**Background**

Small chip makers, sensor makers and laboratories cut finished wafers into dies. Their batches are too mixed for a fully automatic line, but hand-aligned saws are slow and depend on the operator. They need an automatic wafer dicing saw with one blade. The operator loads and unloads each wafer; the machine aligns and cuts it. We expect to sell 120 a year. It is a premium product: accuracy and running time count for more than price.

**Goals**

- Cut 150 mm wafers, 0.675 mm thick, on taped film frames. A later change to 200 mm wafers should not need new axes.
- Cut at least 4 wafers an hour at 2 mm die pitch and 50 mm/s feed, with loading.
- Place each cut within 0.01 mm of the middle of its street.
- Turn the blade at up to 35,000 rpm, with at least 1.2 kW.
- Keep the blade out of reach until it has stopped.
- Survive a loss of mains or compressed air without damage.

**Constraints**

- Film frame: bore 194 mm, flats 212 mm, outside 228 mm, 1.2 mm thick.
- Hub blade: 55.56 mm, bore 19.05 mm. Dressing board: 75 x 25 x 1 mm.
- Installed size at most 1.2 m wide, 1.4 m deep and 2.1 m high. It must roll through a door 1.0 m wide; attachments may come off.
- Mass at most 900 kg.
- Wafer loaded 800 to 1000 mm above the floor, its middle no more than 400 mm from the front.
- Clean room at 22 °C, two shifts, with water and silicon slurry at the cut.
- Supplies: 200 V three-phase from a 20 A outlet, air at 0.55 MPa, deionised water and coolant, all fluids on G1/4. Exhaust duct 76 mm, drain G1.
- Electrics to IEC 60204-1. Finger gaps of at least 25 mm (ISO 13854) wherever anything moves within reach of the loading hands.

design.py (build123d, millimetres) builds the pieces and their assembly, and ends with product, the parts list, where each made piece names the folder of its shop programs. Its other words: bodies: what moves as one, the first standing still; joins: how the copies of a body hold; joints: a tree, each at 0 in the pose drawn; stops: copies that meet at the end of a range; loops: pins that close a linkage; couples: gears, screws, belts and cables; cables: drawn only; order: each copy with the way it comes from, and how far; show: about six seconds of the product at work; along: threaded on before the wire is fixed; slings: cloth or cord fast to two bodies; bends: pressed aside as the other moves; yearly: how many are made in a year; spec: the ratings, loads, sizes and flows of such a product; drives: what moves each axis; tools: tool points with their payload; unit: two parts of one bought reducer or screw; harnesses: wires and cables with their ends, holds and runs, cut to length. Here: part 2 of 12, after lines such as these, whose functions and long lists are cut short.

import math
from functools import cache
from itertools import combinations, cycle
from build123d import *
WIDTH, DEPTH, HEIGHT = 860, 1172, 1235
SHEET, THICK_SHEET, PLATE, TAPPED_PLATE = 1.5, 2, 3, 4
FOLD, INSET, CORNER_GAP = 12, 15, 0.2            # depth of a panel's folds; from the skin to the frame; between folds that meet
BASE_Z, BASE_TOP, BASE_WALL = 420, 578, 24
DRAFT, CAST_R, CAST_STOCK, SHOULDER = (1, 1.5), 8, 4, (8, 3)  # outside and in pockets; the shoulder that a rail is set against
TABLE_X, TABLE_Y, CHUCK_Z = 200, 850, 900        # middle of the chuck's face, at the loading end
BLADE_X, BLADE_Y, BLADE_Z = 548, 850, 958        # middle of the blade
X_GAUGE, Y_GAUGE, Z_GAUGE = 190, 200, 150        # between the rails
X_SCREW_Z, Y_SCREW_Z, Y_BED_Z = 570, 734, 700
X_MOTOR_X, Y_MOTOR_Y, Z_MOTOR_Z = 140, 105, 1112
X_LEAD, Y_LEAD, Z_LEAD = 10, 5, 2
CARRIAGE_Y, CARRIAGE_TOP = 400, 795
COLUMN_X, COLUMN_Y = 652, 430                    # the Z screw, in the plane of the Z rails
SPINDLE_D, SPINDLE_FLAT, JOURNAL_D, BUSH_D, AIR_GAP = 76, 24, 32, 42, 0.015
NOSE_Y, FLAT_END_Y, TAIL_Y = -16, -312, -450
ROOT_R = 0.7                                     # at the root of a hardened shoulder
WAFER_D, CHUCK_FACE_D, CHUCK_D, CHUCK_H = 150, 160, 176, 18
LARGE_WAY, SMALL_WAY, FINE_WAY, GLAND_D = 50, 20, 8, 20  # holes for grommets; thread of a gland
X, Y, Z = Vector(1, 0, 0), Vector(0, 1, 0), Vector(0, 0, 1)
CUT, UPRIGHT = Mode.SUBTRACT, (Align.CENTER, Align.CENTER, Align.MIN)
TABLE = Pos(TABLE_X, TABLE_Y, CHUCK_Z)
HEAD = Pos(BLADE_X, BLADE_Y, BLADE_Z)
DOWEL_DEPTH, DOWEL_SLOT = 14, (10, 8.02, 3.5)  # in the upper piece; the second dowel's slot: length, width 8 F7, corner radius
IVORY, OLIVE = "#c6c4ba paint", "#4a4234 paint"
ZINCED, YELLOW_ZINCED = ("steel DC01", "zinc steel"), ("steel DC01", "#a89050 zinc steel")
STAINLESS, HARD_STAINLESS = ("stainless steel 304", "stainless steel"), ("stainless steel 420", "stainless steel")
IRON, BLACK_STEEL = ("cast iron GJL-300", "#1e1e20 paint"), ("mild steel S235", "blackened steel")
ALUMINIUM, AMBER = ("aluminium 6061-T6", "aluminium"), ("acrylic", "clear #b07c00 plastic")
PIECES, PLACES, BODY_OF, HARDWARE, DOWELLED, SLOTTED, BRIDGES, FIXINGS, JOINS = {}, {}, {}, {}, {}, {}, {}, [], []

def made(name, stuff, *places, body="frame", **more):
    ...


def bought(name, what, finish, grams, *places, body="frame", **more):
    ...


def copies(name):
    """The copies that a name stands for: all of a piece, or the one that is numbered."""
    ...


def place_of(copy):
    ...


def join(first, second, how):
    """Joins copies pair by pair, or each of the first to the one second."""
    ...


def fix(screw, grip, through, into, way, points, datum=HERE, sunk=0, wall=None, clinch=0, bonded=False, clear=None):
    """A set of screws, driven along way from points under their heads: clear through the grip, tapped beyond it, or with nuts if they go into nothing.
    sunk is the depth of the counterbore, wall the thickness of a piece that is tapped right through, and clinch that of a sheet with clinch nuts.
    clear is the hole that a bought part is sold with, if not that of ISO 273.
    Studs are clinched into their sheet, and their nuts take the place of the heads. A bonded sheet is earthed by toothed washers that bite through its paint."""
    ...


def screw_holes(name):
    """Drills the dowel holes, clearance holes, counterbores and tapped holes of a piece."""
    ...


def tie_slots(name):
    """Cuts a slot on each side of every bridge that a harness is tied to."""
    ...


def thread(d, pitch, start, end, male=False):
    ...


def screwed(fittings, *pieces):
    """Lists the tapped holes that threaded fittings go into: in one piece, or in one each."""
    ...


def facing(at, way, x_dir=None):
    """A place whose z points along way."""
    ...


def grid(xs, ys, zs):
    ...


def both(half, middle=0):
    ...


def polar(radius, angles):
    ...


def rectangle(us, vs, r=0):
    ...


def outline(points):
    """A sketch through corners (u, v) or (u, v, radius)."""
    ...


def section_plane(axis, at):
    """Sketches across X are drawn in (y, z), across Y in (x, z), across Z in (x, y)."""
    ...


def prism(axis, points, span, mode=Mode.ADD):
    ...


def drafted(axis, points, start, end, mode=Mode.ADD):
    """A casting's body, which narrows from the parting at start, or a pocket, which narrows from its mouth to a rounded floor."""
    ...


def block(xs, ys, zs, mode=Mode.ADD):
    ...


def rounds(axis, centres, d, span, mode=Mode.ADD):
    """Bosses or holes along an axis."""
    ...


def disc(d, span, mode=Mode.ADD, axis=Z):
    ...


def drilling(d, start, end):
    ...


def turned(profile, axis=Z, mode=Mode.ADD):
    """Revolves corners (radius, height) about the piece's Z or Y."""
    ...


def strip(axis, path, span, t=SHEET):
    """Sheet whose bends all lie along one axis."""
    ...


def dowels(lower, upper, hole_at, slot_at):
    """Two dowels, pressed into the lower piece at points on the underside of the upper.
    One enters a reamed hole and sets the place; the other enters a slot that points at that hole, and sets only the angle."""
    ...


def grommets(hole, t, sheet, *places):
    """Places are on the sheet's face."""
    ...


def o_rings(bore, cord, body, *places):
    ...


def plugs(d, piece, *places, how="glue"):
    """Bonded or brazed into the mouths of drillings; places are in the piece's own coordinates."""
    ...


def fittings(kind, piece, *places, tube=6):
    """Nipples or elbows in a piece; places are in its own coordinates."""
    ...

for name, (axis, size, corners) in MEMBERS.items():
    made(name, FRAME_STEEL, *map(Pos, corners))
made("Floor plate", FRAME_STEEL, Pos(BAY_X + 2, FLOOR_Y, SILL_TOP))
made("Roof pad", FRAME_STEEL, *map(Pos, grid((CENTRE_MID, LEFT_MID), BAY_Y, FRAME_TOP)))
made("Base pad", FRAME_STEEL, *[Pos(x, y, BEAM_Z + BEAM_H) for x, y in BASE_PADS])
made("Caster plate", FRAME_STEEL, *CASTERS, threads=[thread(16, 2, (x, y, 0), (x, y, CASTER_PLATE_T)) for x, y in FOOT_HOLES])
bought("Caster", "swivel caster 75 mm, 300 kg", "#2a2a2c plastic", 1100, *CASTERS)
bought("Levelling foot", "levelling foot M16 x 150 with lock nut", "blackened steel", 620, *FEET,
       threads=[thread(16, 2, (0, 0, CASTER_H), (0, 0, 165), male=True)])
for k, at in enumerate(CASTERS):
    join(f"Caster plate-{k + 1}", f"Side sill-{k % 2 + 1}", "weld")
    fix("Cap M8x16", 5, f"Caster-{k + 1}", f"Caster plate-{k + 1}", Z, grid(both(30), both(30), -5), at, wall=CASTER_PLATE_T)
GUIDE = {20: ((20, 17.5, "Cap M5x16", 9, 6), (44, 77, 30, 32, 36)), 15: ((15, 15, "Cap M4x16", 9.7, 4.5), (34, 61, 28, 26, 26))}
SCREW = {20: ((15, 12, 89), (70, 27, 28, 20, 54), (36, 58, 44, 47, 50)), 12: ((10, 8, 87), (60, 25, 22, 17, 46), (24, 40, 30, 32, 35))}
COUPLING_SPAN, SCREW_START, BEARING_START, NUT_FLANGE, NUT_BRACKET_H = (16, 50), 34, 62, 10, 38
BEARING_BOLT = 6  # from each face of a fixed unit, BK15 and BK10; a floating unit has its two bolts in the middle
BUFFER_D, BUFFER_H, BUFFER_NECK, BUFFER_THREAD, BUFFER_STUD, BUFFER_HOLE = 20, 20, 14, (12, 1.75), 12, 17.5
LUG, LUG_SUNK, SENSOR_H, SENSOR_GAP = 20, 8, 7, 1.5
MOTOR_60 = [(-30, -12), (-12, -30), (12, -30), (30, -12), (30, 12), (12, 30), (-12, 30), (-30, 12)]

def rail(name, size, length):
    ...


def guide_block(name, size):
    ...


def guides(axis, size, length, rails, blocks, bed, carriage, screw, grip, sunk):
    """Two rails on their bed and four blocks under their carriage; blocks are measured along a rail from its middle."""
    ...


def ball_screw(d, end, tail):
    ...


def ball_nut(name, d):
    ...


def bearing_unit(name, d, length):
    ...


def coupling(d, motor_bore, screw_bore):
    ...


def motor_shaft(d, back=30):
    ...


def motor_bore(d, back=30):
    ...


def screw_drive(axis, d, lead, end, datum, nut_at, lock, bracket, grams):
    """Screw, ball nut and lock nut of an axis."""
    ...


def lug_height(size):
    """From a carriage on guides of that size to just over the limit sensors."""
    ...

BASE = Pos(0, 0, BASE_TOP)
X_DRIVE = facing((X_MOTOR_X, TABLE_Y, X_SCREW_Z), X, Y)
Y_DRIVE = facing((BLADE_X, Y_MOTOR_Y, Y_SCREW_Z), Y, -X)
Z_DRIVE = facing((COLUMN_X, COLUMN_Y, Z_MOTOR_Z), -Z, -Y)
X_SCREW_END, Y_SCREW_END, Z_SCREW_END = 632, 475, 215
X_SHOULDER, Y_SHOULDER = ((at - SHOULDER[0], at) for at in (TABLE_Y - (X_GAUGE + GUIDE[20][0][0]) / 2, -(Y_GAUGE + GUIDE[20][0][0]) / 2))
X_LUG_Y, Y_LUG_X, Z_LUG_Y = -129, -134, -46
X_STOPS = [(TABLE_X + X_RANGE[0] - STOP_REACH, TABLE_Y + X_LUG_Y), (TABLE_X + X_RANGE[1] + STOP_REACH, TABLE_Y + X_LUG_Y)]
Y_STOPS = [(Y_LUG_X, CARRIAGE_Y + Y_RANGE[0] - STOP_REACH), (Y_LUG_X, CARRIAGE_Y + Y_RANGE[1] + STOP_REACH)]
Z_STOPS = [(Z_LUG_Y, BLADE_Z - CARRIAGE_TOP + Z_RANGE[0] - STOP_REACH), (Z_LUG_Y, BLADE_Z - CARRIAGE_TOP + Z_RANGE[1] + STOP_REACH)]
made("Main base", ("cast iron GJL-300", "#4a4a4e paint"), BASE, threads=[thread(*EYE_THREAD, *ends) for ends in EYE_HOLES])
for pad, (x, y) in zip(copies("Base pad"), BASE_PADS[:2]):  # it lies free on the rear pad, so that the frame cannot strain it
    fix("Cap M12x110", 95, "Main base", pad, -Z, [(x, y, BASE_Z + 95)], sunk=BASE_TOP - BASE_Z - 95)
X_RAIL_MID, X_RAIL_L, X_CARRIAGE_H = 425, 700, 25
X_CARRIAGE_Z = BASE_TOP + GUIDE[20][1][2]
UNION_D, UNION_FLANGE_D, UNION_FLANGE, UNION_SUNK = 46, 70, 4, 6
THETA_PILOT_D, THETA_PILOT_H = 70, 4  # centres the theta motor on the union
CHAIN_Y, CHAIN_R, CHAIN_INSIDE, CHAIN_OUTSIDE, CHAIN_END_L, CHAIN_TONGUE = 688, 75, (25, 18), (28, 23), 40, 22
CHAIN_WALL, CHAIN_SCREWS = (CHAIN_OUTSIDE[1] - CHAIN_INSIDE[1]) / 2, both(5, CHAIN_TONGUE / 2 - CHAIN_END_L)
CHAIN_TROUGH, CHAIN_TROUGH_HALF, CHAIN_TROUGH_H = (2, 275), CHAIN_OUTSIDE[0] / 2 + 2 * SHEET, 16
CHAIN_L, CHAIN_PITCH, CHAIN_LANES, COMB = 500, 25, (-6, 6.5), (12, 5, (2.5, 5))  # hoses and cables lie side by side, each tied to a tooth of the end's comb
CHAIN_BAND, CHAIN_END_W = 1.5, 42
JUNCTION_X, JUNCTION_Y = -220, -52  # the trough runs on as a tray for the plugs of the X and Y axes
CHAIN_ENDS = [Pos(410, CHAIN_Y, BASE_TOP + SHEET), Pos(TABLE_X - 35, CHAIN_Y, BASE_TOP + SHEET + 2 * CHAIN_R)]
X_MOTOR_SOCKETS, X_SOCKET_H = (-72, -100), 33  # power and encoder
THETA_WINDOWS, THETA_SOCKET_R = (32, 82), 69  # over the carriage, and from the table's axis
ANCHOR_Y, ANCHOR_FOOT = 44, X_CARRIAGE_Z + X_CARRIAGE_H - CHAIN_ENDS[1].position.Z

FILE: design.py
def make_drag_chain():
    """A thin band that bends, with a frame on it at each pitch: the frames butt where it is straight and gape in the bend."""
    (w, h), offset = CHAIN_OUTSIDE, CHAIN_ENDS[1].position.X - CHAIN_ENDS[0].position.X
    bend = (CHAIN_L - math.pi * CHAIN_R + offset) / 2
    with BuildPart() as p:
        for wall, mode in ((0, Mode.ADD), (CHAIN_BAND, CUT)):
            for start, z in ((0, -CHAIN_R), (offset, CHAIN_R)):
                block((start, bend), both(w / 2 - wall), both(h / 2 - wall, z), mode)
            revolve(section_plane(X, bend) * outline(rectangle(both(w / 2 - wall), both(h / 2 - wall, CHAIN_R))), Axis((bend, 0, 0), Y), 180, mode=mode)
        straight = [Pos(offset + CHAIN_PITCH * k, 0, 0) for k in range(1, int((bend - offset) / CHAIN_PITCH) + 1)]
        for places, gap in ((straight, 1), ([Pos(bend, 0, 0) * Rot(0, turn, 0) for turn in range(20, 180, 20)], 7)):
            with Locations(*[at * Pos(0, 0, CHAIN_R + CHAIN_BAND + 1) for at in places]):
                Box(gap, w + 2, h, mode=CUT)
    return p.part


def make_chain_trough():
    with BuildPart() as p:
        strip(X, [(-CHAIN_TROUGH_HALF, CHAIN_TROUGH_H), (-CHAIN_TROUGH_HALF, -SHEET), (CHAIN_TROUGH_HALF, -SHEET), (CHAIN_TROUGH_HALF, CHAIN_TROUGH_H)], CHAIN_TROUGH)
        strip(X, [(JUNCTION_Y, -FOLD), (JUNCTION_Y, -SHEET), (CHAIN_END_W / 2, -SHEET)], (JUNCTION_X, -CHAIN_END_L - 24))
        block((-CHAIN_END_L - 24, CHAIN_TROUGH[0]), both(CHAIN_OUTSIDE[0] / 2 - 1), (-SHEET, 0))
        tie_slots("Chain trough")
        screw_holes("Chain trough")
    return p.part


def make_carriage_anchor():
    """Carries the moving end of the drag chain by its side."""
    with BuildPart() as p:
        upright = CHAIN_END_W / 2 + THICK_SHEET
        strip(X, [(ANCHOR_Y, ANCHOR_FOOT + THICK_SHEET), (upright, ANCHOR_FOOT + THICK_SHEET), (upright, CHAIN_OUTSIDE[1])], (-CHAIN_END_L, 0), THICK_SHEET)
        tie_slots("Carriage anchor")
        screw_holes("Carriage anchor")
    return p.part


def make_x_motor_plate():
    with BuildPart() as p:
        block(both(48), (-36, 34), (0, 14))
        disc(50, (0, 14), CUT)
        screw_holes("X motor plate")
    return p.part


def make_x_motor():
    with BuildPart() as p:
        prism(Z, rectangle(both(30), both(30), 4), (-7, 0))
        prism(Z, MOTOR_60, (-88, -7))
        disc(56, (-112, -88))  # encoder
        rounds(Y, [(0, z) for z in X_MOTOR_SOCKETS], 14, (0, X_SOCKET_H))  # sockets
        disc(49.96, (0, 3))
        motor_bore(14)
        screw_holes("X motor")
    return p.part


def make_x_motor_shaft():
    return motor_shaft(14)


def make_x_rail():
    return rail("X rail", 20, X_RAIL_L)


def make_x_block():
    return guide_block("X block", 20)


def make_x_screw():
    return ball_screw(20, X_SCREW_END - 1, 18)


def make_x_nut():
    return ball_nut("X nut", 20)


X_NUT, Y_NUT, Z_NUT = TABLE_X + 102 - X_MOTOR_X, CARRIAGE_Y + 20 - Y_MOTOR_Y, 150
made("X carriage", IRON, Pos(TABLE_X, TABLE_Y, X_CARRIAGE_Z), body="x slide")
made("X motor plate", BLACK_STEEL, X_DRIVE)
made("Nut bracket", BLACK_STEEL, X_DRIVE * Pos(0, 0, X_NUT), Y_DRIVE * Pos(0, 0, Y_NUT), body=["x slide", "y slide"])
X_MOTOR = "AC servo motor 60 mm, 200 V 400 W, 1.27 N m, with encoder"
bought("X motor", X_MOTOR, "black paint", 1400, X_DRIVE)
bought("X motor shaft", X_MOTOR, "steel", 95, X_DRIVE, body="x screw")
guides("X", 20, X_RAIL_L, [Pos(X_RAIL_MID, y, BASE_TOP) for y in both(X_GAUGE / 2, TABLE_Y)], both(65, TABLE_X - X_RAIL_MID), "Main base", "X carriage", "Cap M5x20", 15, 10)
screw_drive("X", 20, X_LEAD, X_SCREW_END, X_DRIVE, X_NUT, "Lock nut", "Nut bracket-1", 1400)
fix("Cap M6x50", 40, "X motor plate", "Main base", -Y, grid(both(40), 4, 7), X_DRIVE, sunk=30)
fix("Cap M5x16", 7, "X motor", "X motor plate", Z, [(u, v, -7) for u, v in polar(35, range(45, 360, 90))], X_DRIVE)
made("Chain trough", ZINCED, CHAIN_ENDS[0])
made("Carriage anchor", ZINCED, CHAIN_ENDS[1], body="x slide")
DRAG_CHAIN = f"low-dust drag chain on a one-piece band, 18 x 25 inside, R{CHAIN_R}, {CHAIN_L} long, with frames that open and two end brackets with M4 inserts and strain-relief combs"
bought("Chain end", DRAG_CHAIN, "black plastic", 25, *CHAIN_ENDS, body=["frame", "x slide"], material="PA6-GF30")
bought("Drag chain", DRAG_CHAIN, "black plastic", 80, CHAIN_ENDS[0] * Pos(0, 0, CHAIN_R + CHAIN_OUTSIDE[1] / 2), material="PA6", flexible=True)
fix("Button M4x12", CHAIN_WALL + SHEET, ["Chain end-1", "Chain trough"], "Main base", -Z, grid(CHAIN_SCREWS, 0, CHAIN_WALL), CHAIN_ENDS[0])
fix("Button M4x10", SHEET, "Chain trough", "Main base", -Z, grid(CHAIN_TROUGH[1] - 8, both(8), 0) + [(JUNCTION_X + 8, CHAIN_END_W / 2 - 6, 0)], CHAIN_ENDS[0])
fix("Button M4x10", THICK_SHEET, "Carriage anchor", "X carriage", -Z, grid(both(12, -CHAIN_END_L / 2), ANCHOR_Y - 8, ANCHOR_FOOT + THICK_SHEET), CHAIN_ENDS[1])
fix("Button M4x8", THICK_SHEET, "Carriage anchor", "Chain end-2", -Y, grid(both(12, -CHAIN_END_L / 2), CHAIN_END_W / 2 + THICK_SHEET, CHAIN_OUTSIDE[1] / 2), CHAIN_ENDS[1],
    wall=(CHAIN_END_W - CHAIN_INSIDE[0]) / 2)


# ---------------------------------------------------------------- Y axis
Y_BED = Pos(BLADE_X, 0, BASE_TOP)
Y_BED_SPAN, Y_BED_HALF, Y_RAIL_L = (Y_MOTOR_Y + 15, 653), 150, 500
Y_BED_RIBS, Y_BED_DECK = (133, 300, 470, 637), 24
Y_BED_H, Y_BED_LAND = Y_BED_Z - BASE_TOP, (38, Y_SCREW_Z - SCREW[20][1][2] - Y_BED_Z)  # half width and height of the land under the screw's bearings
Y_BED_STRIPS = [((-DEPTH, -Y_BED_LAND[0]), SHOULDER[1]), ((-DEPTH, Y_SHOULDER[0]), 0), ((Y_SHOULDER[1], -Y_BED_LAND[0]), 0), ((Y_BED_LAND[0], DEPTH), 0)]
Y_BRACKET_SPAN, Y_BRACKET_TOP, Y_BRACKET_EAR = (-45, 15), 72, (120, -28)
TRANSIT_BLOCK, TRAY_HALF, TRAY_WING, TRAY_RISE, SOCKET_BOX = (25, 20, 40), 88, 46, 54, (76, 40, 32)
CONNECTOR_TRAY = Pos(BLADE_X, Y_BED_SPAN[0], Y_SCREW_Z + Y_BRACKET_TOP)
CONNECTOR = CONNECTOR_TRAY * Pos(SOCKET_BOX[0] - TRAY_HALF, SOCKET_BOX[1] / 2 + 4, TRAY_RISE + THICK_SHEET + SOCKET_BOX[2] / 2)
GLAND_DEPTH = 36  # from the mouth of the socket's gland to its terminals
CONNECTOR_IN, CONNECTOR_OUT = facing((92, 0, 0), X), facing((14 - SOCKET_BOX[0], 0, SOCKET_BOX[2] / 2 + 14), Z)
Y_CARRIAGE_Z = Y_BED_Z + GUIDE[20][1][2]
Y_CARRIAGE_H, TUNNEL_HALF, TUNNEL_H = CARRIAGE_TOP - Y_CARRIAGE_Z, 44, Y_SCREW_Z + NUT_BRACKET_H - Y_CARRIAGE_Z


def y_bed_casting():
    with BuildPart() as p:
        drafted(Z, rectangle(both(Y_BED_HALF), (Y_BED_SPAN[0] - CAST_STOCK - 1, Y_BED_SPAN[1]), 8), Y_BED_H + Y_BED_LAND[1] + CAST_STOCK, -CAST_STOCK)
        for rear, front in zip(Y_BED_RIBS, Y_BED_RIBS[1:]):
            drafted(Z, rectangle(both(Y_BED_HALF - 20), (rear + 13, front - 13), 15), -CAST_STOCK, Y_BED_H - Y_BED_DECK, CUT)
    return p.part


def make_y_bed():
    casting = y_bed_casting()
    with BuildPart() as p:
        add(casting)
        block(both(WIDTH), (Y_BED_SPAN[0], DEPTH), (0, Y_BED_H + Y_BED_LAND[1]), Mode.INTERSECT)
        for xs, over in Y_BED_STRIPS:
            block(xs, (0, DEPTH), (Y_BED_H + over, HEIGHT), CUT)
        rounds(Z, Y_STOPS, BUFFER_THREAD[0], (Y_BED_H - BUFFER_HOLE, Y_BED_H), CUT)
        rounds(X, [(220, 50), (550, 50)], 40, both(Y_BED_HALF), CUT)  # for lifting bars
        prism(Z, SLOTTED["Y bed"], (0, DOWEL_DEPTH), CUT)  # for the second dowel
        screw_holes("Y bed")
    return p.part


def make_y_motor_bracket():
    with BuildPart() as p:
        foot, (wide, ear) = BASE_TOP + 2 - Y_SCREW_Z, Y_BRACKET_EAR
        half = [(44, foot + 5, 11), (52, foot, 3), (wide, foot, 3), (wide, ear, 3), (80, ear, 11), (80, Y_BRACKET_TOP, 3)]
        prism(Z, half + [(-x, y, r) for x, y, r in half[::-1]], Y_BRACKET_SPAN)
        prism(Z, rectangle(both(55), (-80, 50), 11), (Y_BRACKET_SPAN[0], 0), CUT)
        disc(60, Y_BRACKET_SPAN, CUT)
        screw_holes("Y motor bracket")
    return p.part


def make_transit_block():
    """Kept on the motor bracket; for transport it is packed between the bracket and the carriage."""
    with BuildPart() as p:
        Box(*TRANSIT_BLOCK, align=UPRIGHT)
        screw_holes("Transit block")
    return p.part


def make_connector_tray():
    with BuildPart() as p:
        strip(X, [(-24, 0), (0, 0), (0, TRAY_RISE), (SOCKET_BOX[1] + 4, TRAY_RISE)], both(TRAY_HALF), THICK_SHEET)
        block((-TRAY_HALF - TRAY_WING, -TRAY_HALF), (-THICK_SHEET, 0), (3 * THICK_SHEET, TRAY_RISE - 2 * THICK_SHEET))  # for the spindle's hoses
        tie_slots("Connector tray")
        screw_holes("Connector tray")
    return p.part


def make_spindle_socket():
    (length, w, h), (x, _, top) = SOCKET_BOX, CONNECTOR_OUT.position
    with BuildPart() as p:
        prism(Z, rectangle((-length, 0), both(w / 2), 2), both(h / 2))
        rounds(Z, [(x, 0)], 16, (h / 2, top))  # gland
        rounds(Z, [(x, 0)], SPINDLE_LEAD[1], (0, top), CUT)
        rounds(Z, [(x, 0)], 22, (top - GLAND_DEPTH, h / 2 - 2), CUT)
        rounds(Y, [(-length / 2, 0)], 8, (-w / 2 - 2.5, -w / 2))  # earth screw
        screw_holes("Spindle socket")
    return p.part


def make_spindle_plug():
    """Coupling ring, shell and cable clamp."""
    end = CONNECTOR_IN.position.X
    with BuildPart() as p:
        turned([(0, 0), (13, 0), (13, 8), (15.5, 8, 1), (15.5, 26, 1), (12.5, 26), (12.5, 44), (14.5, 44, 1), (14.5, 56, 1), (12, 56), (12, end - 12), (8, end - 8), (8, end), (0, end)])
    return p.part


def y_carriage_casting():
    """A deck on four legs, one over each block; the screw runs in the tunnel between them."""
    with BuildPart() as p:
        drafted(Z, rectangle((-146, 166), both(131), 8), Y_CARRIAGE_H + CAST_STOCK, -CAST_STOCK)
        quarter = [(120, 42, 15), (62, 42, 10), (62, 160, 15)]
        half = quarter + [(-x, y, r) for x, y, r in quarter[::-1]]
        drafted(Z, half + [(-x, -y, r) for x, y, r in half], -CAST_STOCK, TUNNEL_H - CAST_STOCK, CUT)
    return p.part


def make_y_carriage():
    casting = y_carriage_casting()
    with BuildPart() as p:
        add(casting)
        block(both(WIDTH), both(DEPTH), (0, Y_CARRIAGE_H), Mode.INTERSECT)
        block(both(TUNNEL_HALF), both(DEPTH), (0, TUNNEL_H), CUT)
        screw_holes("Y carriage")
    return p.part


def make_y_motor():
    with BuildPart() as p:
        prism(Z, rectangle(both(43), both(43), 6), (-6, 0))
        turned([(0, -64), (42.5, -64, 3), (42.5, -6), (0, -6)])
        disc(59.96, (0, 2))
        motor_bore(14, 84)
        screw_holes("Y motor")
    return p.part


def make_y_motor_shaft():
    return motor_shaft(14, 84)


def make_y_rail():
    return rail("Y rail", 20, Y_RAIL_L)


def make_y_block():
    return guide_block("Y block", 20)


def make_y_screw():
    return ball_screw(20, Y_SCREW_END - 1, 18)


def make_y_nut():
    return ball_nut("Y nut", 20)


def make_y_scale():
    with BuildPart() as p:
        block(both(9), both(170), (0, 10))
        screw_holes("Y scale")
    return p.part


def make_y_scale_head():
    with BuildPart() as p:
        block(both(9), both(22), (11, GUIDE[20][1][2]))
        screw_holes("Y scale head")
    return p.part


made("Y bed", IRON, Y_BED)
made("Y motor bracket", IRON, Y_DRIVE)
made("Transit block", BLACK_STEEL, CONNECTOR_TRAY * Pos(0, -42, 0))
made("Connector tray", ("steel DC01", OLIVE), CONNECTOR_TRAY)
SPINDLE_CONNECTOR = "circular connector, four poles 250 V 23 A, with socket box"

bought("Spindle socket", SPINDLE_CONNECTOR, OLIVE, 150, CONNECTOR)
bought("Spindle plug", SPINDLE_CONNECTOR, "aluminium", 70, CONNECTOR * facing((0, 0, 0), X))
made("Y carriage", IRON, Pos(BLADE_X, CARRIAGE_Y, Y_CARRIAGE_Z), body="y slide")
Y_MOTOR, SCALE = "five-phase stepper motor 86 mm, 1.4 A, 2.1 N m, double shaft", Pos(BLADE_X + 137, CARRIAGE_Y, Y_BED_Z)
bought("Y motor", Y_MOTOR, "black paint", 1700, Y_DRIVE)
bought("Y motor shaft", Y_MOTOR, "steel", 160, Y_DRIVE, body="y screw")
bought("Y scale", "glass scale 270 mm, open type", "aluminium", 160, SCALE)
bought("Y scale head", "optical read head 5 V, 0.1 um", "black plastic", 40, SCALE, body="y slide")
guides("Y", 20, Y_RAIL_L, [Pos(x, CARRIAGE_Y, Y_BED_Z) * Rot(0, 0, 90) for x in both(Y_GAUGE / 2, BLADE_X)], both(90), "Y bed", "Y carriage", "Cap M5x45", 40, 25)
screw_drive("Y", 20, Y_LEAD, Y_SCREW_END, Y_DRIVE, Y_NUT, "Lock nut", "Nut bracket-2", 1050)
fix("Cap M10x110", 95, "Y bed", "Main base", -Z, grid(both(128), Y_BED_RIBS[0], 95) + grid(both(60), Y_BED_RIBS[1:], 95), Y_BED, sunk=27)
dowels("Main base", "Y bed", (125, Y_BED_RIBS[1]), (-125, Y_BED_RIBS[2]))
fix("Cap M8x70", 52, "Y motor bracket", "Y bed", Z, grid(both(58), (-100, -122), Y_BRACKET_SPAN[0] + 8), Y_DRIVE, sunk=8)
fix("Cap M8x45", 30, "Y motor bracket", "Y bed", Z, grid(both(Y_GAUGE / 2), (-60, -100), Y_BRACKET_SPAN[0] + 30), Y_DRIVE, sunk=30)
fix("Cap M4x45", TRANSIT_BLOCK[2] - 4, "Transit block", "Y motor bracket", -Z, grid(both(6), 0, TRANSIT_BLOCK[2] - 4), place_of("Transit block-1"), sunk=4)
fix("Button M4x10", THICK_SHEET, "Connector tray", "Y motor bracket", -Z, grid(both(66), -15, THICK_SHEET), CONNECTOR_TRAY)
fix("Button M4x10", THICK_SHEET, "Connector tray", "Spindle socket", Z, grid(both(25, -SOCKET_BOX[0] / 2), 0, -SOCKET_BOX[2] / 2 - THICK_SHEET), CONNECTOR)
fix("Cap M5x16", 6, "Y motor", "Y motor bracket", Z, grid(both(35), both(35), -6), Y_DRIVE)
fix("Cap M4x12", 5, "Y scale", "Y bed", -Z, grid(0, both(160), 5), SCALE, sunk=5)
fix("Cap M4x45", 39, "Y carriage", "Y scale head", -Z, grid(0, both(14), GUIDE[20][1][2] + 39), SCALE, sunk=26)

bought("Fixed bearing", "ball screw support unit BK15, paired angular contact bearings", "blackened steel", 550, *[at * Pos(0, 0, BEARING_START) for at in (X_DRIVE, Y_DRIVE)])
bought("Floating bearing", "ball screw support unit BF15, ball bearing", "blackened steel", 400, X_DRIVE * Pos(0, 0, X_SCREW_END), Y_DRIVE * Pos(0, 0, Y_SCREW_END))
bought("Coupling", "disc coupling 34 x 34, clamp hubs 14 and 12", "aluminium", 80, X_DRIVE, Y_DRIVE, body=["x screw", "y screw"])
for k, (axis, bed) in enumerate((("X", "Main base"), ("Y", "Y bed")), 1):
    for unit, along in ((f"Fixed bearing-{k}", (BEARING_BOLT, SCREW[20][1][1] - BEARING_BOLT)), (f"Floating bearing-{k}", 10)):
        fix("Cap M6x50", 38, unit, bed, -Y, grid(both(SCREW[20][1][4] / 2), 10, along), place_of(unit))
    fix("Cap M6x25", 15, f"{axis} carriage", f"Nut bracket-{k}", -Y, grid(both(22), NUT_BRACKET_H + 15, (-31, -9)), place_of(f"Nut bracket-{k}"), sunk=10)
    join(f"Coupling-{k}", f"{axis} screw", "clamp")
    join(f"Coupling-{k}", f"{axis} motor shaft", "clamp")

# ---------------------------------------------------------------- Z axis
COLUMN = Pos(COLUMN_X, COLUMN_Y, CARRIAGE_TOP)
COLUMN_H, Z_RAIL_MID, Z_RAIL_L = Z_MOTOR_Z - 12 - CARRIAGE_TOP, 945, 220
SLIDE_FACE, SLIDE_Y = COLUMN_X - GUIDE[15][1][2] - BLADE_X, COLUMN_Y - BLADE_Y
SADDLE_SPAN, SADDLE_HALF, SADDLE_Z, CAP_TOP = (TAIL_Y + 4, FLAT_END_Y - 10), 60, (-64, -0.5), 50
SADDLE_CORNER = [(-SADDLE_HALF, SADDLE_SPAN[1] - 20), (10 - SADDLE_HALF, SADDLE_SPAN[1]), (-SADDLE_HALF, SADDLE_SPAN[1])]  # cut off, to clear the curtain's elbow
SLIDE_LEDGE, SADDLE_BOLTS = 5, {-50: (-15, 15, 45, 75), -12: (23, 85)}  # two rows: z, and y from the middle of the slide
COLUMN_HALF, COLUMN_BACK, COLUMN_TOE, COLUMN_FOOT = 100, 60, -70, 24
COLUMN_DOWELS = (-35, -80), (32, 40)  # hole and slot in the foot
# Milled into the column: the channel of the screw, with the holes by which it is held on the mill, and the seats of its rear bolts
CHANNEL_HALF, CHANNEL_END, CHANNEL_R, CHANNEL_FLOOR, HOLDING_HOLES = 34, 50, 31.5, SCREW[12][1][2], [(0, z) for z in (80, 160, 264)]
BOLT_SEAT = ((32, 53), (COLUMN_FOOT, COLUMN_FOOT + 30))  # x and y of its inner corner; z


def z_column_casting():
    """A ribbed box, open at the back, with a toe under the slide."""
    with BuildPart() as p:
        box = rectangle(both(COLUMN_HALF), (-CAST_STOCK, COLUMN_H + CAST_STOCK), 4)
        drafted(X, box, -CAST_STOCK, COLUMN_BACK)
        drafted(X, [*box[:2], (COLUMN_HALF, COLUMN_FOOT + CAST_STOCK), (-COLUMN_HALF, COLUMN_FOOT + CAST_STOCK)], -CAST_STOCK, COLUMN_TOE)
        fillet(p.edges().filter_by(Axis.Y).sort_by_distance((-CAST_STOCK, 0, COLUMN_FOOT + CAST_STOCK))[0], CAST_R)
        for ys, floor in (((-88, -46), 20), (both(32), 42), ((46, 88), 20)):
            for zs in ((COLUMN_FOOT + CAST_STOCK, 112), (124, 195), (207, COLUMN_H - 26)):
                drafted(X, rectangle(ys, zs, 11), COLUMN_BACK, floor, CUT)
    return p.part


def make_z_column():
    casting = z_column_casting()
    with BuildPart() as p:
        add(casting)
        block(both(WIDTH), both(DEPTH), (0, COLUMN_H), Mode.INTERSECT)
        block((COLUMN_TOE, 0), both(DEPTH), (COLUMN_FOOT, COLUMN_H), CUT)
        prism(X, rectangle(both(CHANNEL_HALF), (CHANNEL_END, COLUMN_H + 2 * CHANNEL_R), CHANNEL_R), (0, CHANNEL_FLOOR), CUT)
        rounds(X, HOLDING_HOLES, 9, (CHANNEL_FLOOR, COLUMN_BACK), CUT)
        rounds(X, HOLDING_HOLES, 16, (CHANNEL_FLOOR, CHANNEL_FLOOR + 6), CUT)
        with Locations(*[facing((CHANNEL_FLOOR + 6, y, z), X) for y, z in HOLDING_HOLES]):
            Cone(8, 0, 4.8, align=UPRIGHT, mode=CUT)
        (x, y), zs = BOLT_SEAT
        for ys in ((-COLUMN_HALF, -y), (y, COLUMN_HALF)):
            prism(Y, rectangle((x, COLUMN_BACK + 10), zs, 8), ys, CUT)
        rounds(X, Z_STOPS, BUFFER_THREAD[0], (0, BUFFER_HOLE), CUT)
        prism(Z, SLOTTED["Z column"], (0, DOWEL_DEPTH), CUT)  # for the second dowel
        screw_holes("Z column")
    return p.part


def make_z_motor_plate():
    with BuildPart() as p:
        prism(Z, rectangle(both(48), (-58, 32), 4), (0, 12))
        disc(36, (0, 12), CUT)
        screw_holes("Z motor plate")
    return p.part


def make_z_slide():
    """The saddle stands on its ledge, which holds the spindle level."""
    with BuildPart() as p:
        prism(X, rectangle(both(98, SLIDE_Y), both(72), 4), (SADDLE_HALF - SLIDE_LEDGE, SLIDE_FACE))
        block((0, SADDLE_HALF), both(DEPTH), (SADDLE_Z[0], HEIGHT), CUT)
        screw_holes("Z slide")
    return p.part


def make_saddle():
    with BuildPart() as p:
        block(both(SADDLE_HALF), SADDLE_SPAN, SADDLE_Z)
        disc(SPINDLE_D, SADDLE_SPAN, CUT, Y)
        prism(Z, SADDLE_CORNER, (SADDLE_Z[0], CAP_TOP), CUT)
        screw_holes("Saddle")
    return p.part


def make_saddle_cap():
    with BuildPart() as p:
        prism(Y, [(-58, 0.5), (58, 0.5), (58, 28), (40, 28), (40, CAP_TOP), (-40, CAP_TOP), (-40, 28), (-58, 28)], SADDLE_SPAN)
        disc(SPINDLE_D, SADDLE_SPAN, CUT, Y)
        prism(Z, SADDLE_CORNER, (SADDLE_Z[0], CAP_TOP), CUT)
        screw_holes("Saddle cap")
    return p.part


def make_z_nut_bracket():
    with BuildPart() as p:
        block(both(26), (-18, GUIDE[15][1][2]), (-25, 0))
        disc(SCREW[12][2][0], (-25, 0), CUT)
        screw_holes("Z nut bracket")
    return p.part


def make_z_motor():
    with BuildPart() as p:
        prism(Z, rectangle(both(30), both(30), 4), (-7, 0))
        prism(Z, MOTOR_60, (-60, -7))
        disc(54, (-96, -60))  # brake
        disc(35.96, (0, 1.5))
        motor_bore(8)
        screw_holes("Z motor")
    return p.part


def make_z_motor_shaft():
    return motor_shaft(8)


def make_z_coupling():
    return coupling(26, 8, 8)


def make_z_bearing():
    return bearing_unit("Z bearing", 12, SCREW[12][1][1])


def make_z_rail():
    return rail("Z rail", 15, Z_RAIL_L)


def make_z_block():
    return guide_block("Z block", 15)


def make_z_screw():
    return ball_screw(12, Z_SCREW_END, 0)


def make_z_nut():
    return ball_nut("Z nut", 12)


made("Z column", IRON, COLUMN, body="y slide")
made("Z motor plate", BLACK_STEEL, Z_DRIVE, body="y slide")
made("Z slide", IRON, HEAD, body="z slide")
made("Saddle", IRON, HEAD, body="z slide")
made("Saddle cap", IRON, HEAD, body="z slide")
made("Z nut bracket", BLACK_STEEL, Z_DRIVE * Pos(0, 0, Z_NUT), body="z slide")
Z_MOTOR = "five-phase stepper motor 60 mm, 1.4 A, 0.83 N m, with 24 V spring brake"
bought("Z motor", Z_MOTOR, "black paint", 1050, Z_DRIVE, body="y slide")
bought("Z motor shaft", Z_MOTOR, "steel", 38, Z_DRIVE, body="z screw")
bought("Z coupling", "disc coupling 26 x 34, clamp hubs 8 and 8", "aluminium", 45, Z_DRIVE, body="z screw")
bought("Z bearing", "ball screw support unit BK10, paired angular contact bearings", "blackened steel", 380, Z_DRIVE * Pos(0, 0, BEARING_START), body="y slide")
guides("Z", 15, Z_RAIL_L, [facing((COLUMN_X, y, Z_RAIL_MID), -X, Z) for y in both(Z_GAUGE / 2, COLUMN_Y)], both(42, BLADE_Z - Z_RAIL_MID), "Z column", "Z slide", "Cap M4x16", 11, 5)
screw_drive("Z", 12, Z_LEAD, Z_SCREW_END, Z_DRIVE, Z_NUT, "Z lock nut", "Z nut bracket-1", 150)
join("Z coupling", "Z screw", "clamp")
join("Z coupling", "Z motor shaft", "clamp")
for x, ys in ((-55, (-67, 20, 67)), (47, both(67))):
    fix("Cap M8x45", COLUMN_FOOT, "Z column", "Y carriage", -Z, grid(x, ys, COLUMN_FOOT), COLUMN)
dowels("Y carriage", "Z column", *COLUMN_DOWELS)
fix("Cap M6x25", 12, "Z motor plate", "Z column", Z, grid(both(40), (-12, -48), 0), Z_DRIVE)
fix("Cap M4x16", 7, "Z motor", "Z motor plate", Z, grid(both(25), both(25), -7), Z_DRIVE)
fix("Cap M6x50", 32, "Z bearing", "Z column", -Y, grid(both(SCREW[12][1][4] / 2), 10, (BEARING_BOLT, SCREW[12][1][1] - BEARING_BOLT)), place_of("Z bearing-1"))
for (z, ys), screw, grip in zip(SADDLE_BOLTS.items(), ("Cap M8x70", "Cap M8x25"), (55, 11)):
    fix(screw, grip, "Saddle", "Z slide", X, grid(SADDLE_HALF - grip, [SLIDE_Y + y for y in ys], z), HEAD, sunk=2 * SADDLE_HALF - grip, wall=SLIDE_FACE - SADDLE_HALF)
fix("Cap M5x20", 10, "Z slide", "Z nut bracket", -Y, grid(both(18), GUIDE[15][1][2] + 10, -14), place_of("Z nut bracket-1"), sunk=6)

# Limit sensors see the lugs before the buffers stop them: 12 mm on X and Y, 1 mm on Z
bought("Buffer", "hardened stop bolt M12 with urethane sleeve 20", "black plastic", 35,
       *[BASE * Pos(at) for at in X_STOPS], *[Pos(BLADE_X + x, y, Y_BED_Z) for x, y in Y_STOPS], *[COLUMN * facing((0, y, z), -X) for y, z in Z_STOPS],
       body=["frame"] * 4 + ["y slide"] * 2, threads=[thread(*BUFFER_THREAD, (0, 0, 0), (0, 0, -BUFFER_STUD), male=True)])
AXIS_BEDS = ["Main base"] * 2 + ["Y bed"] * 2 + ["Z column"] * 2
screwed(copies("Buffer"), *AXIS_BEDS)
for carriage, at, way in (("X carriage-1", (0, X_LUG_Y, 0), -Z), ("Y carriage-1", (Y_LUG_X, 0, 0), -Z), ("Z slide-1", (SLIDE_FACE, SLIDE_Y + Z_LUG_Y, 0), X)):
    name, size, wall = ("Z stop lug", 15, SLIDE_FACE - SADDLE_HALF) if way == X else ("Stop lug", 20, None)
    lug, = made(name, BLACK_STEEL, place_of(carriage) * facing(at, way), body=BODY_OF[carriage])
    grip = lug_height(size) - LUG_SUNK
    fix("Cap M8x25", grip, lug, carriage, -Z, [(0, 0, grip)], place_of(lug), sunk=LUG_SUNK, wall=wall)
STOP_LUGS = copies("Stop lug") + copies("Z stop lug")
bought("Limit sensor", "inductive proximity sensor 24 V, flat, range 2.5 mm", "#d07818 plastic", 4,
       *[Pos(x + inward, y, BASE_TOP) for (x, y), inward in zip(X_STOPS, (22, -22))],
       *[Pos(BLADE_X + x, y + inward, Y_BED_Z) * Rot(0, 0, 90) for (x, y), inward in zip(Y_STOPS, (22, -22))],
       *[COLUMN * facing((0, y + 1, z + inward), -X, Y) for (y, z), inward in zip(Z_STOPS, (11.2, -11.2))], body=["frame"] * 4 + ["y slide"] * 2)
for copy, bed in zip(copies("Limit sensor"), AXIS_BEDS):
    fix("Cap M3x10", 3.5, copy, bed, -Z, grid(both(7), 0, 3.5), place_of(copy), sunk=3.5)


# ---------------------------------------------------------------- theta and chuck, drawn from the middle of the chuck's face
THETA_FOOT = X_CARRIAGE_Z + X_CARRIAGE_H - CHUCK_Z
THETA_OUT, TABLE_COVER_Z, SKIRT_TOP, SKIRT_T = THETA_FOOT + 102, -62, -36, 8
TABLE_COVER_HALF, BELLOWS_HALF, BELLOWS_SCREW_Z = 112, 158, -53
WAY_HALF, WAY_DROP, WAY_LEG = BELLOWS_HALF + THICK_SHEET, 55, 30  # table cover and bellows hang down on both sides, 20 past the edge of the coaming
BOSS_D, VACUUM_D, PASSAGE_D, STEM_D, STEM_END = 46, 6, 3, 24, THETA_OUT - 54
# Beside the wafer's suction in the middle, three passages turn with the table: air to shut and to open the clamps, and the suction that holds the chuck
PASSAGES, UNION_PORTS = polar(8, (90, 270, 0)), (0, 180, 300)
UNION_RINGS, UNION_SEALS = ([THETA_OUT - first - 12 * k for k in range(count)] for first, count in ((17, 3), (11, 4)))
UNION_FOOT, SHAFT_TOP, SEAL_SEAT = THETA_FOOT - X_CARRIAGE_H + UNION_SUNK - UNION_FLANGE, SKIRT_TOP - 0.05, 0.7
HUB_TURN, BASE_FACE_R, BASE_R, BASE_FLAT, BASE_STEP = 40, 63, 68, 63.5, -22
BASE_FLATS = (0, 180, -HUB_TURN, 90 - HUB_TURN, 180 - HUB_TURN)  # for nipples, clamps and dress table
HUB, RIM_PORT, BASE_GROOVES, CHUCK_GROOVES = TABLE * Rot(0, 0, HUB_TURN), (BASE_FLAT, -31), (33, 51), (21.5, 41.5, 61.5)
BASE_RECESS = [(BOSS_D / 2, -CHUCK_H), (BOSS_D / 2, -CHUCK_H - 5, ROOT_R), (VACUUM_D / 2, -CHUCK_H - 5)]
CARRIER_T, CUP_D, CUP_H = 8, 11, 8
CARRIER_Z, LEAD_AT, PUFF_AT = TABLE_COVER_Z - CARRIER_T, (99, -46), (92, -60)


def make_theta_motor():
    with BuildPart() as p:
        pilot, foot = THETA_PILOT_D / 2 - 0.015, 0.5 - THETA_PILOT_H
        turned([(25, foot), (pilot - 0.5, foot), (pilot, foot + 0.5), (pilot, 0), (65, 0), (65, 97), (50.1, 97), (50.1, 87.05), (55.05, 87.05), (55.05, 76.95), (25, 76.95)])
        rounds(X, [(0, z) for z in THETA_WINDOWS], 14, (-THETA_SOCKET_R, -60))  # sockets for power and encoder
        screw_holes("Theta motor")
    return p.part


def make_theta_rotor():
    with BuildPart() as p:
        turned([(25, 77), (55, 77), (55, 87), (50, 87), (50, 102), (25, 102)])
        screw_holes("Theta rotor")
    return p.part


def make_theta_housing():
    """Carries the table cover; its collar rises into the skirt as a labyrinth."""
    with BuildPart() as p:
        turned([(70, THETA_FOOT), (99, THETA_FOOT), (99, THETA_FOOT + 12), (76, THETA_FOOT + 12), (76, CARRIER_Z - 14), (86, CARRIER_Z - 14),
                (86, CARRIER_Z), (74, CARRIER_Z), (74, SKIRT_TOP - SKIRT_T - 2), (70, SKIRT_TOP - SKIRT_T - 2)])
        for axis in (X, Y):  # for cooling air and the motor's plugs
            rounds(axis, [(0, THETA_FOOT + z) for z in THETA_WINDOWS], 24, both(80), CUT)
        screw_holes("Theta housing")
    return p.part


def make_cover_carrier():
    with BuildPart() as p:
        quarter = [(95, 25, 20), (72, 62, 20), (72, 128, 10), (92, 138, 4), (92, 156, 4)]
        half = quarter + [(-x, y, r) for x, y, r in quarter[::-1]]
        prism(Z, half + [(-x, -y, r) for x, y, r in half], (CARRIER_Z, TABLE_COVER_Z))
        disc(148.5, (CARRIER_Z, TABLE_COVER_Z), CUT)
        screw_holes("Cover carrier")
    return p.part


def make_screw_cup():
    """Lifts a screw's head out of the water on the table cover."""
    with BuildPart() as p:
        turned([(0, 0), (CUP_D / 2, 0), (CUP_D / 2, CUP_H - 0.4), (CUP_D / 2 - 0.4, CUP_H), (0, CUP_H)])
        screw_holes("Screw cup")
    return p.part


def make_theta_shaft():
    """Its stem turns in the union sleeve, with a ring channel for each passage."""
    top, stem = SKIRT_TOP - SKIRT_T, STEM_D / 2
    with BuildPart() as p:
        turned([(VACUUM_D / 2, STEM_END), (stem - 1, STEM_END), (stem, STEM_END + 3), (stem, THETA_OUT - 4), (24.98, THETA_OUT - 4), (24.98, THETA_OUT), (50, THETA_OUT), (50, THETA_OUT + 10),
                (36, THETA_OUT + 10, 1), (36, top), (14.98, top), (14.98, SHAFT_TOP), (VACUUM_D / 2, SHAFT_TOP)])
        for (x, y), z in zip(PASSAGES, UNION_RINGS):
            turned(rectangle((stem - 1, stem), both(2, z)), mode=CUT)
            rounds(Z, [(x, y)], PASSAGE_D, (z - 2, SHAFT_TOP), CUT)
            drilling(2.5, (2 * x, 2 * y, z), (x, y, z))
        for centres, d in ((PASSAGES, PASSAGE_D), ([(0, 0)], VACUUM_D)):
            rounds(Z, centres, d + 2.5, (SHAFT_TOP - SEAL_SEAT, SHAFT_TOP), CUT)
        screw_holes("Theta shaft")
    return p.part


def make_union_sleeve():
    """Stands in the motor's hollow, and leads air and suction up to the ring channels between its seals."""
    r, bore, flange, top = UNION_D / 2 - 0.02, STEM_D / 2 + 0.1, UNION_FOOT + UNION_FLANGE, THETA_OUT - 6
    with BuildPart() as p:
        turned([(0, UNION_FOOT), (UNION_FLANGE_D / 2, UNION_FOOT), (UNION_FLANGE_D / 2, flange), (r, flange), (r, top), (bore, top), (bore, STEM_END - 2), (0, STEM_END - 2)])
        for z in UNION_SEALS:
            turned(rectangle((bore, STEM_D / 2 + 1.7), both(1.25, z)), mode=CUT)
        for (x, y), (u, v), z in zip(polar(18, UNION_PORTS), polar(r, UNION_PORTS), UNION_RINGS):
            rounds(Z, [(x, y)], PASSAGE_D, (UNION_FOOT, z), CUT)
            drilling(4, (u, v, z), (0, 0, z))
        disc(4, (UNION_FOOT, top), CUT)
        rounds(Z, [*polar(18, UNION_PORTS), (0, 0)], 5, (UNION_FOOT, UNION_FOOT + 7), CUT)
        screw_holes("Union sleeve")
    return p.part


def make_collar_seal():
    """Keeps the water on the table cover out of the gap round the collar."""
    foot = TABLE_COVER_Z + THICK_SHEET
    with BuildPart() as p:
        turned([(r, foot + z) for r, z in ((73.8, 3), (81, -0.3), (82, 1), (77, 4.5), (82, 4.5), (80, 10.5), (73.8, 10.5))])
    return p.part


def make_table_skirt():
    under = SKIRT_TOP - SKIRT_T
    with BuildPart() as p:
        turned([(15, under), (94, under), (94, TABLE_COVER_Z + 4), (100, TABLE_COVER_Z + 4), (100, under - 2), (98, under), (98, SKIRT_TOP), (15, SKIRT_TOP)])
        screw_holes("Table skirt")
    return p.part

def make_table_base():
    """Its recess locates the chuck, and suction in its ring grooves holds it."""
    x, z = RIM_PORT
    with BuildPart() as p:
        turned([(VACUUM_D / 2, SKIRT_TOP), (BASE_R, SKIRT_TOP), (BASE_R, BASE_STEP), (BASE_FACE_R, BASE_STEP, 0.45), (BASE_FACE_R, -CHUCK_H - 1), (BASE_FACE_R - 1, -CHUCK_H), *BASE_RECESS])
        with Locations(*[Rot(0, 0, turn) for turn in BASE_FLATS]):
            block((BASE_FLAT, BASE_R), both(BASE_R / 2), (SKIRT_TOP, BASE_STEP), CUT)
        for r in BASE_GROOVES:
            turned(rectangle(both(1, r), (-CHUCK_H - 1, -CHUCK_H)), mode=CUT)
            rounds(Z, [(r, 0)], 1.5, (z, -CHUCK_H), CUT)
        rounds(Z, PASSAGES, 2.5, (SKIRT_TOP, z), CUT)
        rounds(X, [(0, z)], 4, (PASSAGES[2][0] - 1.5, x), CUT)
        for d, span in ((PASSAGE_D, both(x)), (5, (-x, 7 - x)), (5, (x - 7, x))):
            rounds(X, [(y, z) for _, y in PASSAGES[:2]], d, span, CUT)
        screw_holes("Table base")
    return p.part


def make_chuck_body():
    seat, boss = WAFER_D / 2 - 1, BOSS_D / 2 - 0.02  # wafer 150
    with BuildPart() as p:
        turned([(VACUUM_D / 2, -CHUCK_H - 4.5), (boss - 1, -CHUCK_H - 4.5), (boss, -CHUCK_H - 3.5), (boss, -CHUCK_H), (BASE_FACE_R, -CHUCK_H), (BASE_FACE_R, -15), (CHUCK_D / 2, -15),
                (CHUCK_D / 2, -4), (CHUCK_FACE_D / 2, 0), (seat, 0), (seat, -6), (VACUUM_D / 2, -6)])
        for r in CHUCK_GROOVES:  # suction grooves under the plate
            turned(rectangle(both(1.5, r), (-7.5, -6)), mode=CUT)
        block(both(r), both(1.5), (-7.5, -6), CUT)
        block(both(1.5), both(r), (-7.5, -6), CUT)
    return p.part


def make_porous_plate():
    with BuildPart() as p:
        disc(WAFER_D - 2.2, (-6, 0))
    return p.part


def make_table_cover():
    """Its ends are folded up for the bellows, its sides down."""
    with BuildPart() as p:
        lip, top, bend = TABLE_COVER_Z + 15, TABLE_COVER_Z + THICK_SHEET, 2 * THICK_SHEET
        strip(Y, [(-TABLE_COVER_HALF, lip), (-TABLE_COVER_HALF, TABLE_COVER_Z), (TABLE_COVER_HALF, TABLE_COVER_Z), (TABLE_COVER_HALF, lip)], both(WAY_HALF - bend), THICK_SHEET)
        strip(X, [(WAY_HALF, top - WAY_DROP), (WAY_HALF, top), (-WAY_HALF, top), (-WAY_HALF, top - WAY_DROP)], both(TABLE_COVER_HALF - bend), THICK_SHEET)
        for side in (-1, 1):
            block(both(TABLE_COVER_HALF), (side * BELLOWS_HALF, side * WAY_HALF), (top - WAY_DROP, top - bend))
        disc(148.5, (TABLE_COVER_Z, TABLE_COVER_Z + THICK_SHEET), CUT)
        rounds(Z, [LEAD_AT, PUFF_AT], FINE_WAY, (TABLE_COVER_Z, TABLE_COVER_Z + THICK_SHEET), CUT)
        screw_holes("Table cover")
    return p.part


THETA_MOTOR, THETA_SEAT = "direct-drive motor 130 mm, 200 V 150 W, 8 N m, crossed-roller bearing and encoder", TABLE * Pos(0, 0, THETA_FOOT)
bought("Theta motor", THETA_MOTOR, "black paint", 4800, THETA_SEAT, body="x slide")
bought("Theta rotor", THETA_MOTOR, "steel", 1500, THETA_SEAT, body="table")
made("Union sleeve", ALUMINIUM, TABLE, body="x slide")
made("Theta housing", ALUMINIUM, TABLE, body="x slide")
made("Cover carrier", ALUMINIUM, TABLE, body="x slide")
made("Table cover", STAINLESS, TABLE, body="x slide")
made("Screw cup", STAINLESS, *[TABLE * Pos(at) for at in grid(both(62), both(90), TABLE_COVER_Z + THICK_SHEET)], body="x slide")
made("Theta shaft", STAINLESS, HUB, body="table")
made("Table skirt", ("aluminium 6061-T6", "#3a3d44 anodised aluminium"), TABLE, body="table")
made("Table base", HARD_STAINLESS, HUB, body="table")
made("Chuck body", STAINLESS, TABLE, body="table")
made("Porous plate", ("ceramic Al2O3", "#b9a296 ceramic"), TABLE, body="table")
fix("Cap M6x25", 17, "X carriage", "Theta motor", Z, [(u, v, -17) for u, v in polar(55, range(0, 360, 90))], THETA_SEAT, sunk=8)
fix("Cap M4x12", UNION_FLANGE, "Union sleeve", "X carriage", Z, [(u, v, UNION_FOOT) for u, v in polar(30, (90, 210, 330))], TABLE)
fix("Cap M5x20", 12, "Theta housing", "X carriage", -Z, [(u, v, 12) for u, v in polar(93, range(45, 360, 90))], THETA_SEAT)
fix("Cap M5x20", 10, "Theta shaft", "Theta rotor", -Z, [(u, v, THETA_OUT + 10) for u, v in polar(43, range(0, 360, 60))], TABLE)
fix("Cap M4x12", 3.6, "Cover carrier", "Theta housing", -Z, [(u, v, CARRIER_Z + 3.6) for u, v in polar(81, range(45, 360, 90))], TABLE, sunk=CARRIER_T - 3.6)
fix("Button M4x10", THICK_SHEET, "Table cover", "Cover carrier", -Z, grid(range(-84, 85, 56), both(148), TABLE_COVER_Z + THICK_SHEET), TABLE, wall=CARRIER_T)
for copy in copies("Screw cup"):
    fix("Cap M4x12", CUP_H / 2 + THICK_SHEET, [copy, "Table cover"], "Cover carrier", -Z, [(0, 0, CUP_H / 2)], place_of(copy), sunk=CUP_H / 2, wall=CARRIER_T)
fix("Cap M4x12", 3.6, "Table skirt", "Theta shaft", -Z, [(u, v, SKIRT_TOP - SKIRT_T + 3.6) for u, v in polar(28, range(30, 360, 60))], HUB, sunk=SKIRT_T - 3.6)
fix("Cap M5x20", 12.5, "Table base", "Table skirt", -Z, [(u, v, SKIRT_TOP + 12.5) for u, v in polar(sum(BASE_GROOVES) / 2, (75, 195, 315))], TABLE, sunk=5.5, wall=SKIRT_T)
o_rings(STEM_D, 2, "x slide", *[TABLE * Pos(0, 0, z) for z in UNION_SEALS])
for centres, d in ((PASSAGES, PASSAGE_D), ([(0, 0)], VACUUM_D)):
    o_rings(d, 1, "table", *[HUB * Pos(x, y, (SHAFT_TOP - SEAL_SEAT + SKIRT_TOP) / 2) for x, y in centres])
plugs(4, "Union sleeve", *[facing((u, v, z), (u, v, 0)) for (u, v), z in zip(polar(UNION_D / 2 - 0.2, UNION_PORTS), UNION_RINGS)])
plugs(4, "Table base", facing((RIM_PORT[0], 0, RIM_PORT[1]), X))
UNION_MOUTHS = [facing((x, y, UNION_FOOT), -Z, -Y) for x, y in (*polar(18, UNION_PORTS), (0, 0))]
UNION_ELBOWS = fittings("elbow", "Union sleeve", *UNION_MOUTHS[:2], tube=4) + fittings("elbow", "Union sleeve", *UNION_MOUTHS[2:])
RIM_NIPPLES = fittings("nipple", "Table base", *[facing((side * RIM_PORT[0], side * y, RIM_PORT[1]), X * side, Y) for side in (1, -1) for _, y in PASSAGES[:2]], tube=4)
grommets(FINE_WAY, THICK_SHEET, "Table cover", *[TABLE * Pos(*at, TABLE_COVER_Z + THICK_SHEET) for at in (LEAD_AT, PUFF_AT)])
bought("Collar seal", "V-ring seal VA-150", "black rubber", 30, TABLE, body="x slide", material="rubber EPDM")
join("Collar seal", "Theta housing", "press")  # stretched on from a free bore of 135; drawn as fitted
join("Porous plate", "Chuck body", "glue")  # lapped flat together after bonding; each is made to size
join("Chuck body", "Table base", "rests")  # at work, suction holds it down

# ---------------------------------------------------------------- frame clamps
# Each slides on two rods, where a plunger indexes it for film frame 150 or 200; an air actuator swings its finger down on the frame
CLAMPS, SIDES = [TABLE, TABLE * Rot(0, 0, 180)], {"left": X, "right": -X}
CLAMP_BODIES, FINGER_BODIES, KNOB_BODIES = ([f"{side} {part}" for side in SIDES] for part in ("clamp body", "finger", "knob"))
FRAME_SEAT_Z, FRAME_D, FRAME_T, INDEX_XS = -3, 228, 1.2, (102, 134)  # film frame 150: bore 194, flats 212, outside 228, 1.2 thick
INDEX_PULL = 5
ROD_Y, ROD_Z, ROD_D, ROD_PLAY, ROD_HEAD = 30, -26, 8, 0.04, (10, 2)
ROOT_X, ROOT_HALF, ROOT_TOP, ROOT_WEB = (BASE_FLAT, BASE_FLAT + 16), 38, -19.5, 9
CLAMP_X, CLAMP_HALF, CLAMP_Z, CLAMP_GAP = (89, 112), 42, (-35, -10), 22.5
ACTUATOR_D, FINGER_AXIS, ACTUATOR_PORTS, VANE_D, VANE_FLAT = 29, (110.5, -21.5), grid((10.5, 4.5), 14, -11.5), 4, 1.5
CHEEK_Y, CHEEK_T, CHEEK_BACK, FINGER_TIP = 18, 6, 8, -14  # the tip swings in over a frame that its tape still holds level with the chuck
CLAMP_RODS, ROOT_SCREW_XS = [(y, ROD_Z) for y in both(ROD_Y)], both(4, sum(ROOT_X) / 2)
ROD_L, BRIDGE_X, FINGER_Z = CLAMP_X[1] + INDEX_XS[1] - INDEX_XS[0] - BASE_FLAT, FINGER_AXIS[0] - ACTUATOR_D / 2, FRAME_SEAT_Z + FRAME_T - FINGER_AXIS[1]


def notched(xs, half, floor, gap):
    """The plan of a block with a notch in its outer side."""
    return [(xs[0], -half, 1), (xs[1], -half, 1), (xs[1], -gap, 1), (floor, -gap, 4.2), (floor, gap, 4.2), (xs[1], gap, 1), (xs[1], half, 1), (xs[0], half, 1)]


def make_clamp_root():
    with BuildPart() as p:
        prism(Z, notched(ROOT_X, ROOT_HALF, BASE_FLAT + ROOT_WEB, 20), (SKIRT_TOP, ROOT_TOP))
        rounds(X, CLAMP_RODS, ROD_D, ROOT_X, CUT)
        for side in (-1, 1):
            rounds(Y, [(x, ROD_Z) for x in ROOT_SCREW_XS], 4, sorted((side * ROD_Y, side * ROOT_HALF)), CUT)
        screw_holes("Clamp root")
    return p.part


def clamp_rod():
    r, head, end = (ROD_D - ROD_PLAY) / 2, ROD_HEAD[0] / 2, ROD_L + ROD_HEAD[1]
    turned([(0, 0), (r - 0.5, 0), (r, 1), (r, ROD_L), (head, ROD_L), (head, end - 0.6), (head - 0.6, end), (0, end)])


def make_clamp_rod():
    with BuildPart() as p:
        clamp_rod()
    return p.part


def make_index_rod():
    with BuildPart() as p:
        clamp_rod()
        rounds(X, [(0, x - BASE_FLAT) for x in INDEX_XS], 3, both(ROD_D), CUT)
    return p.part
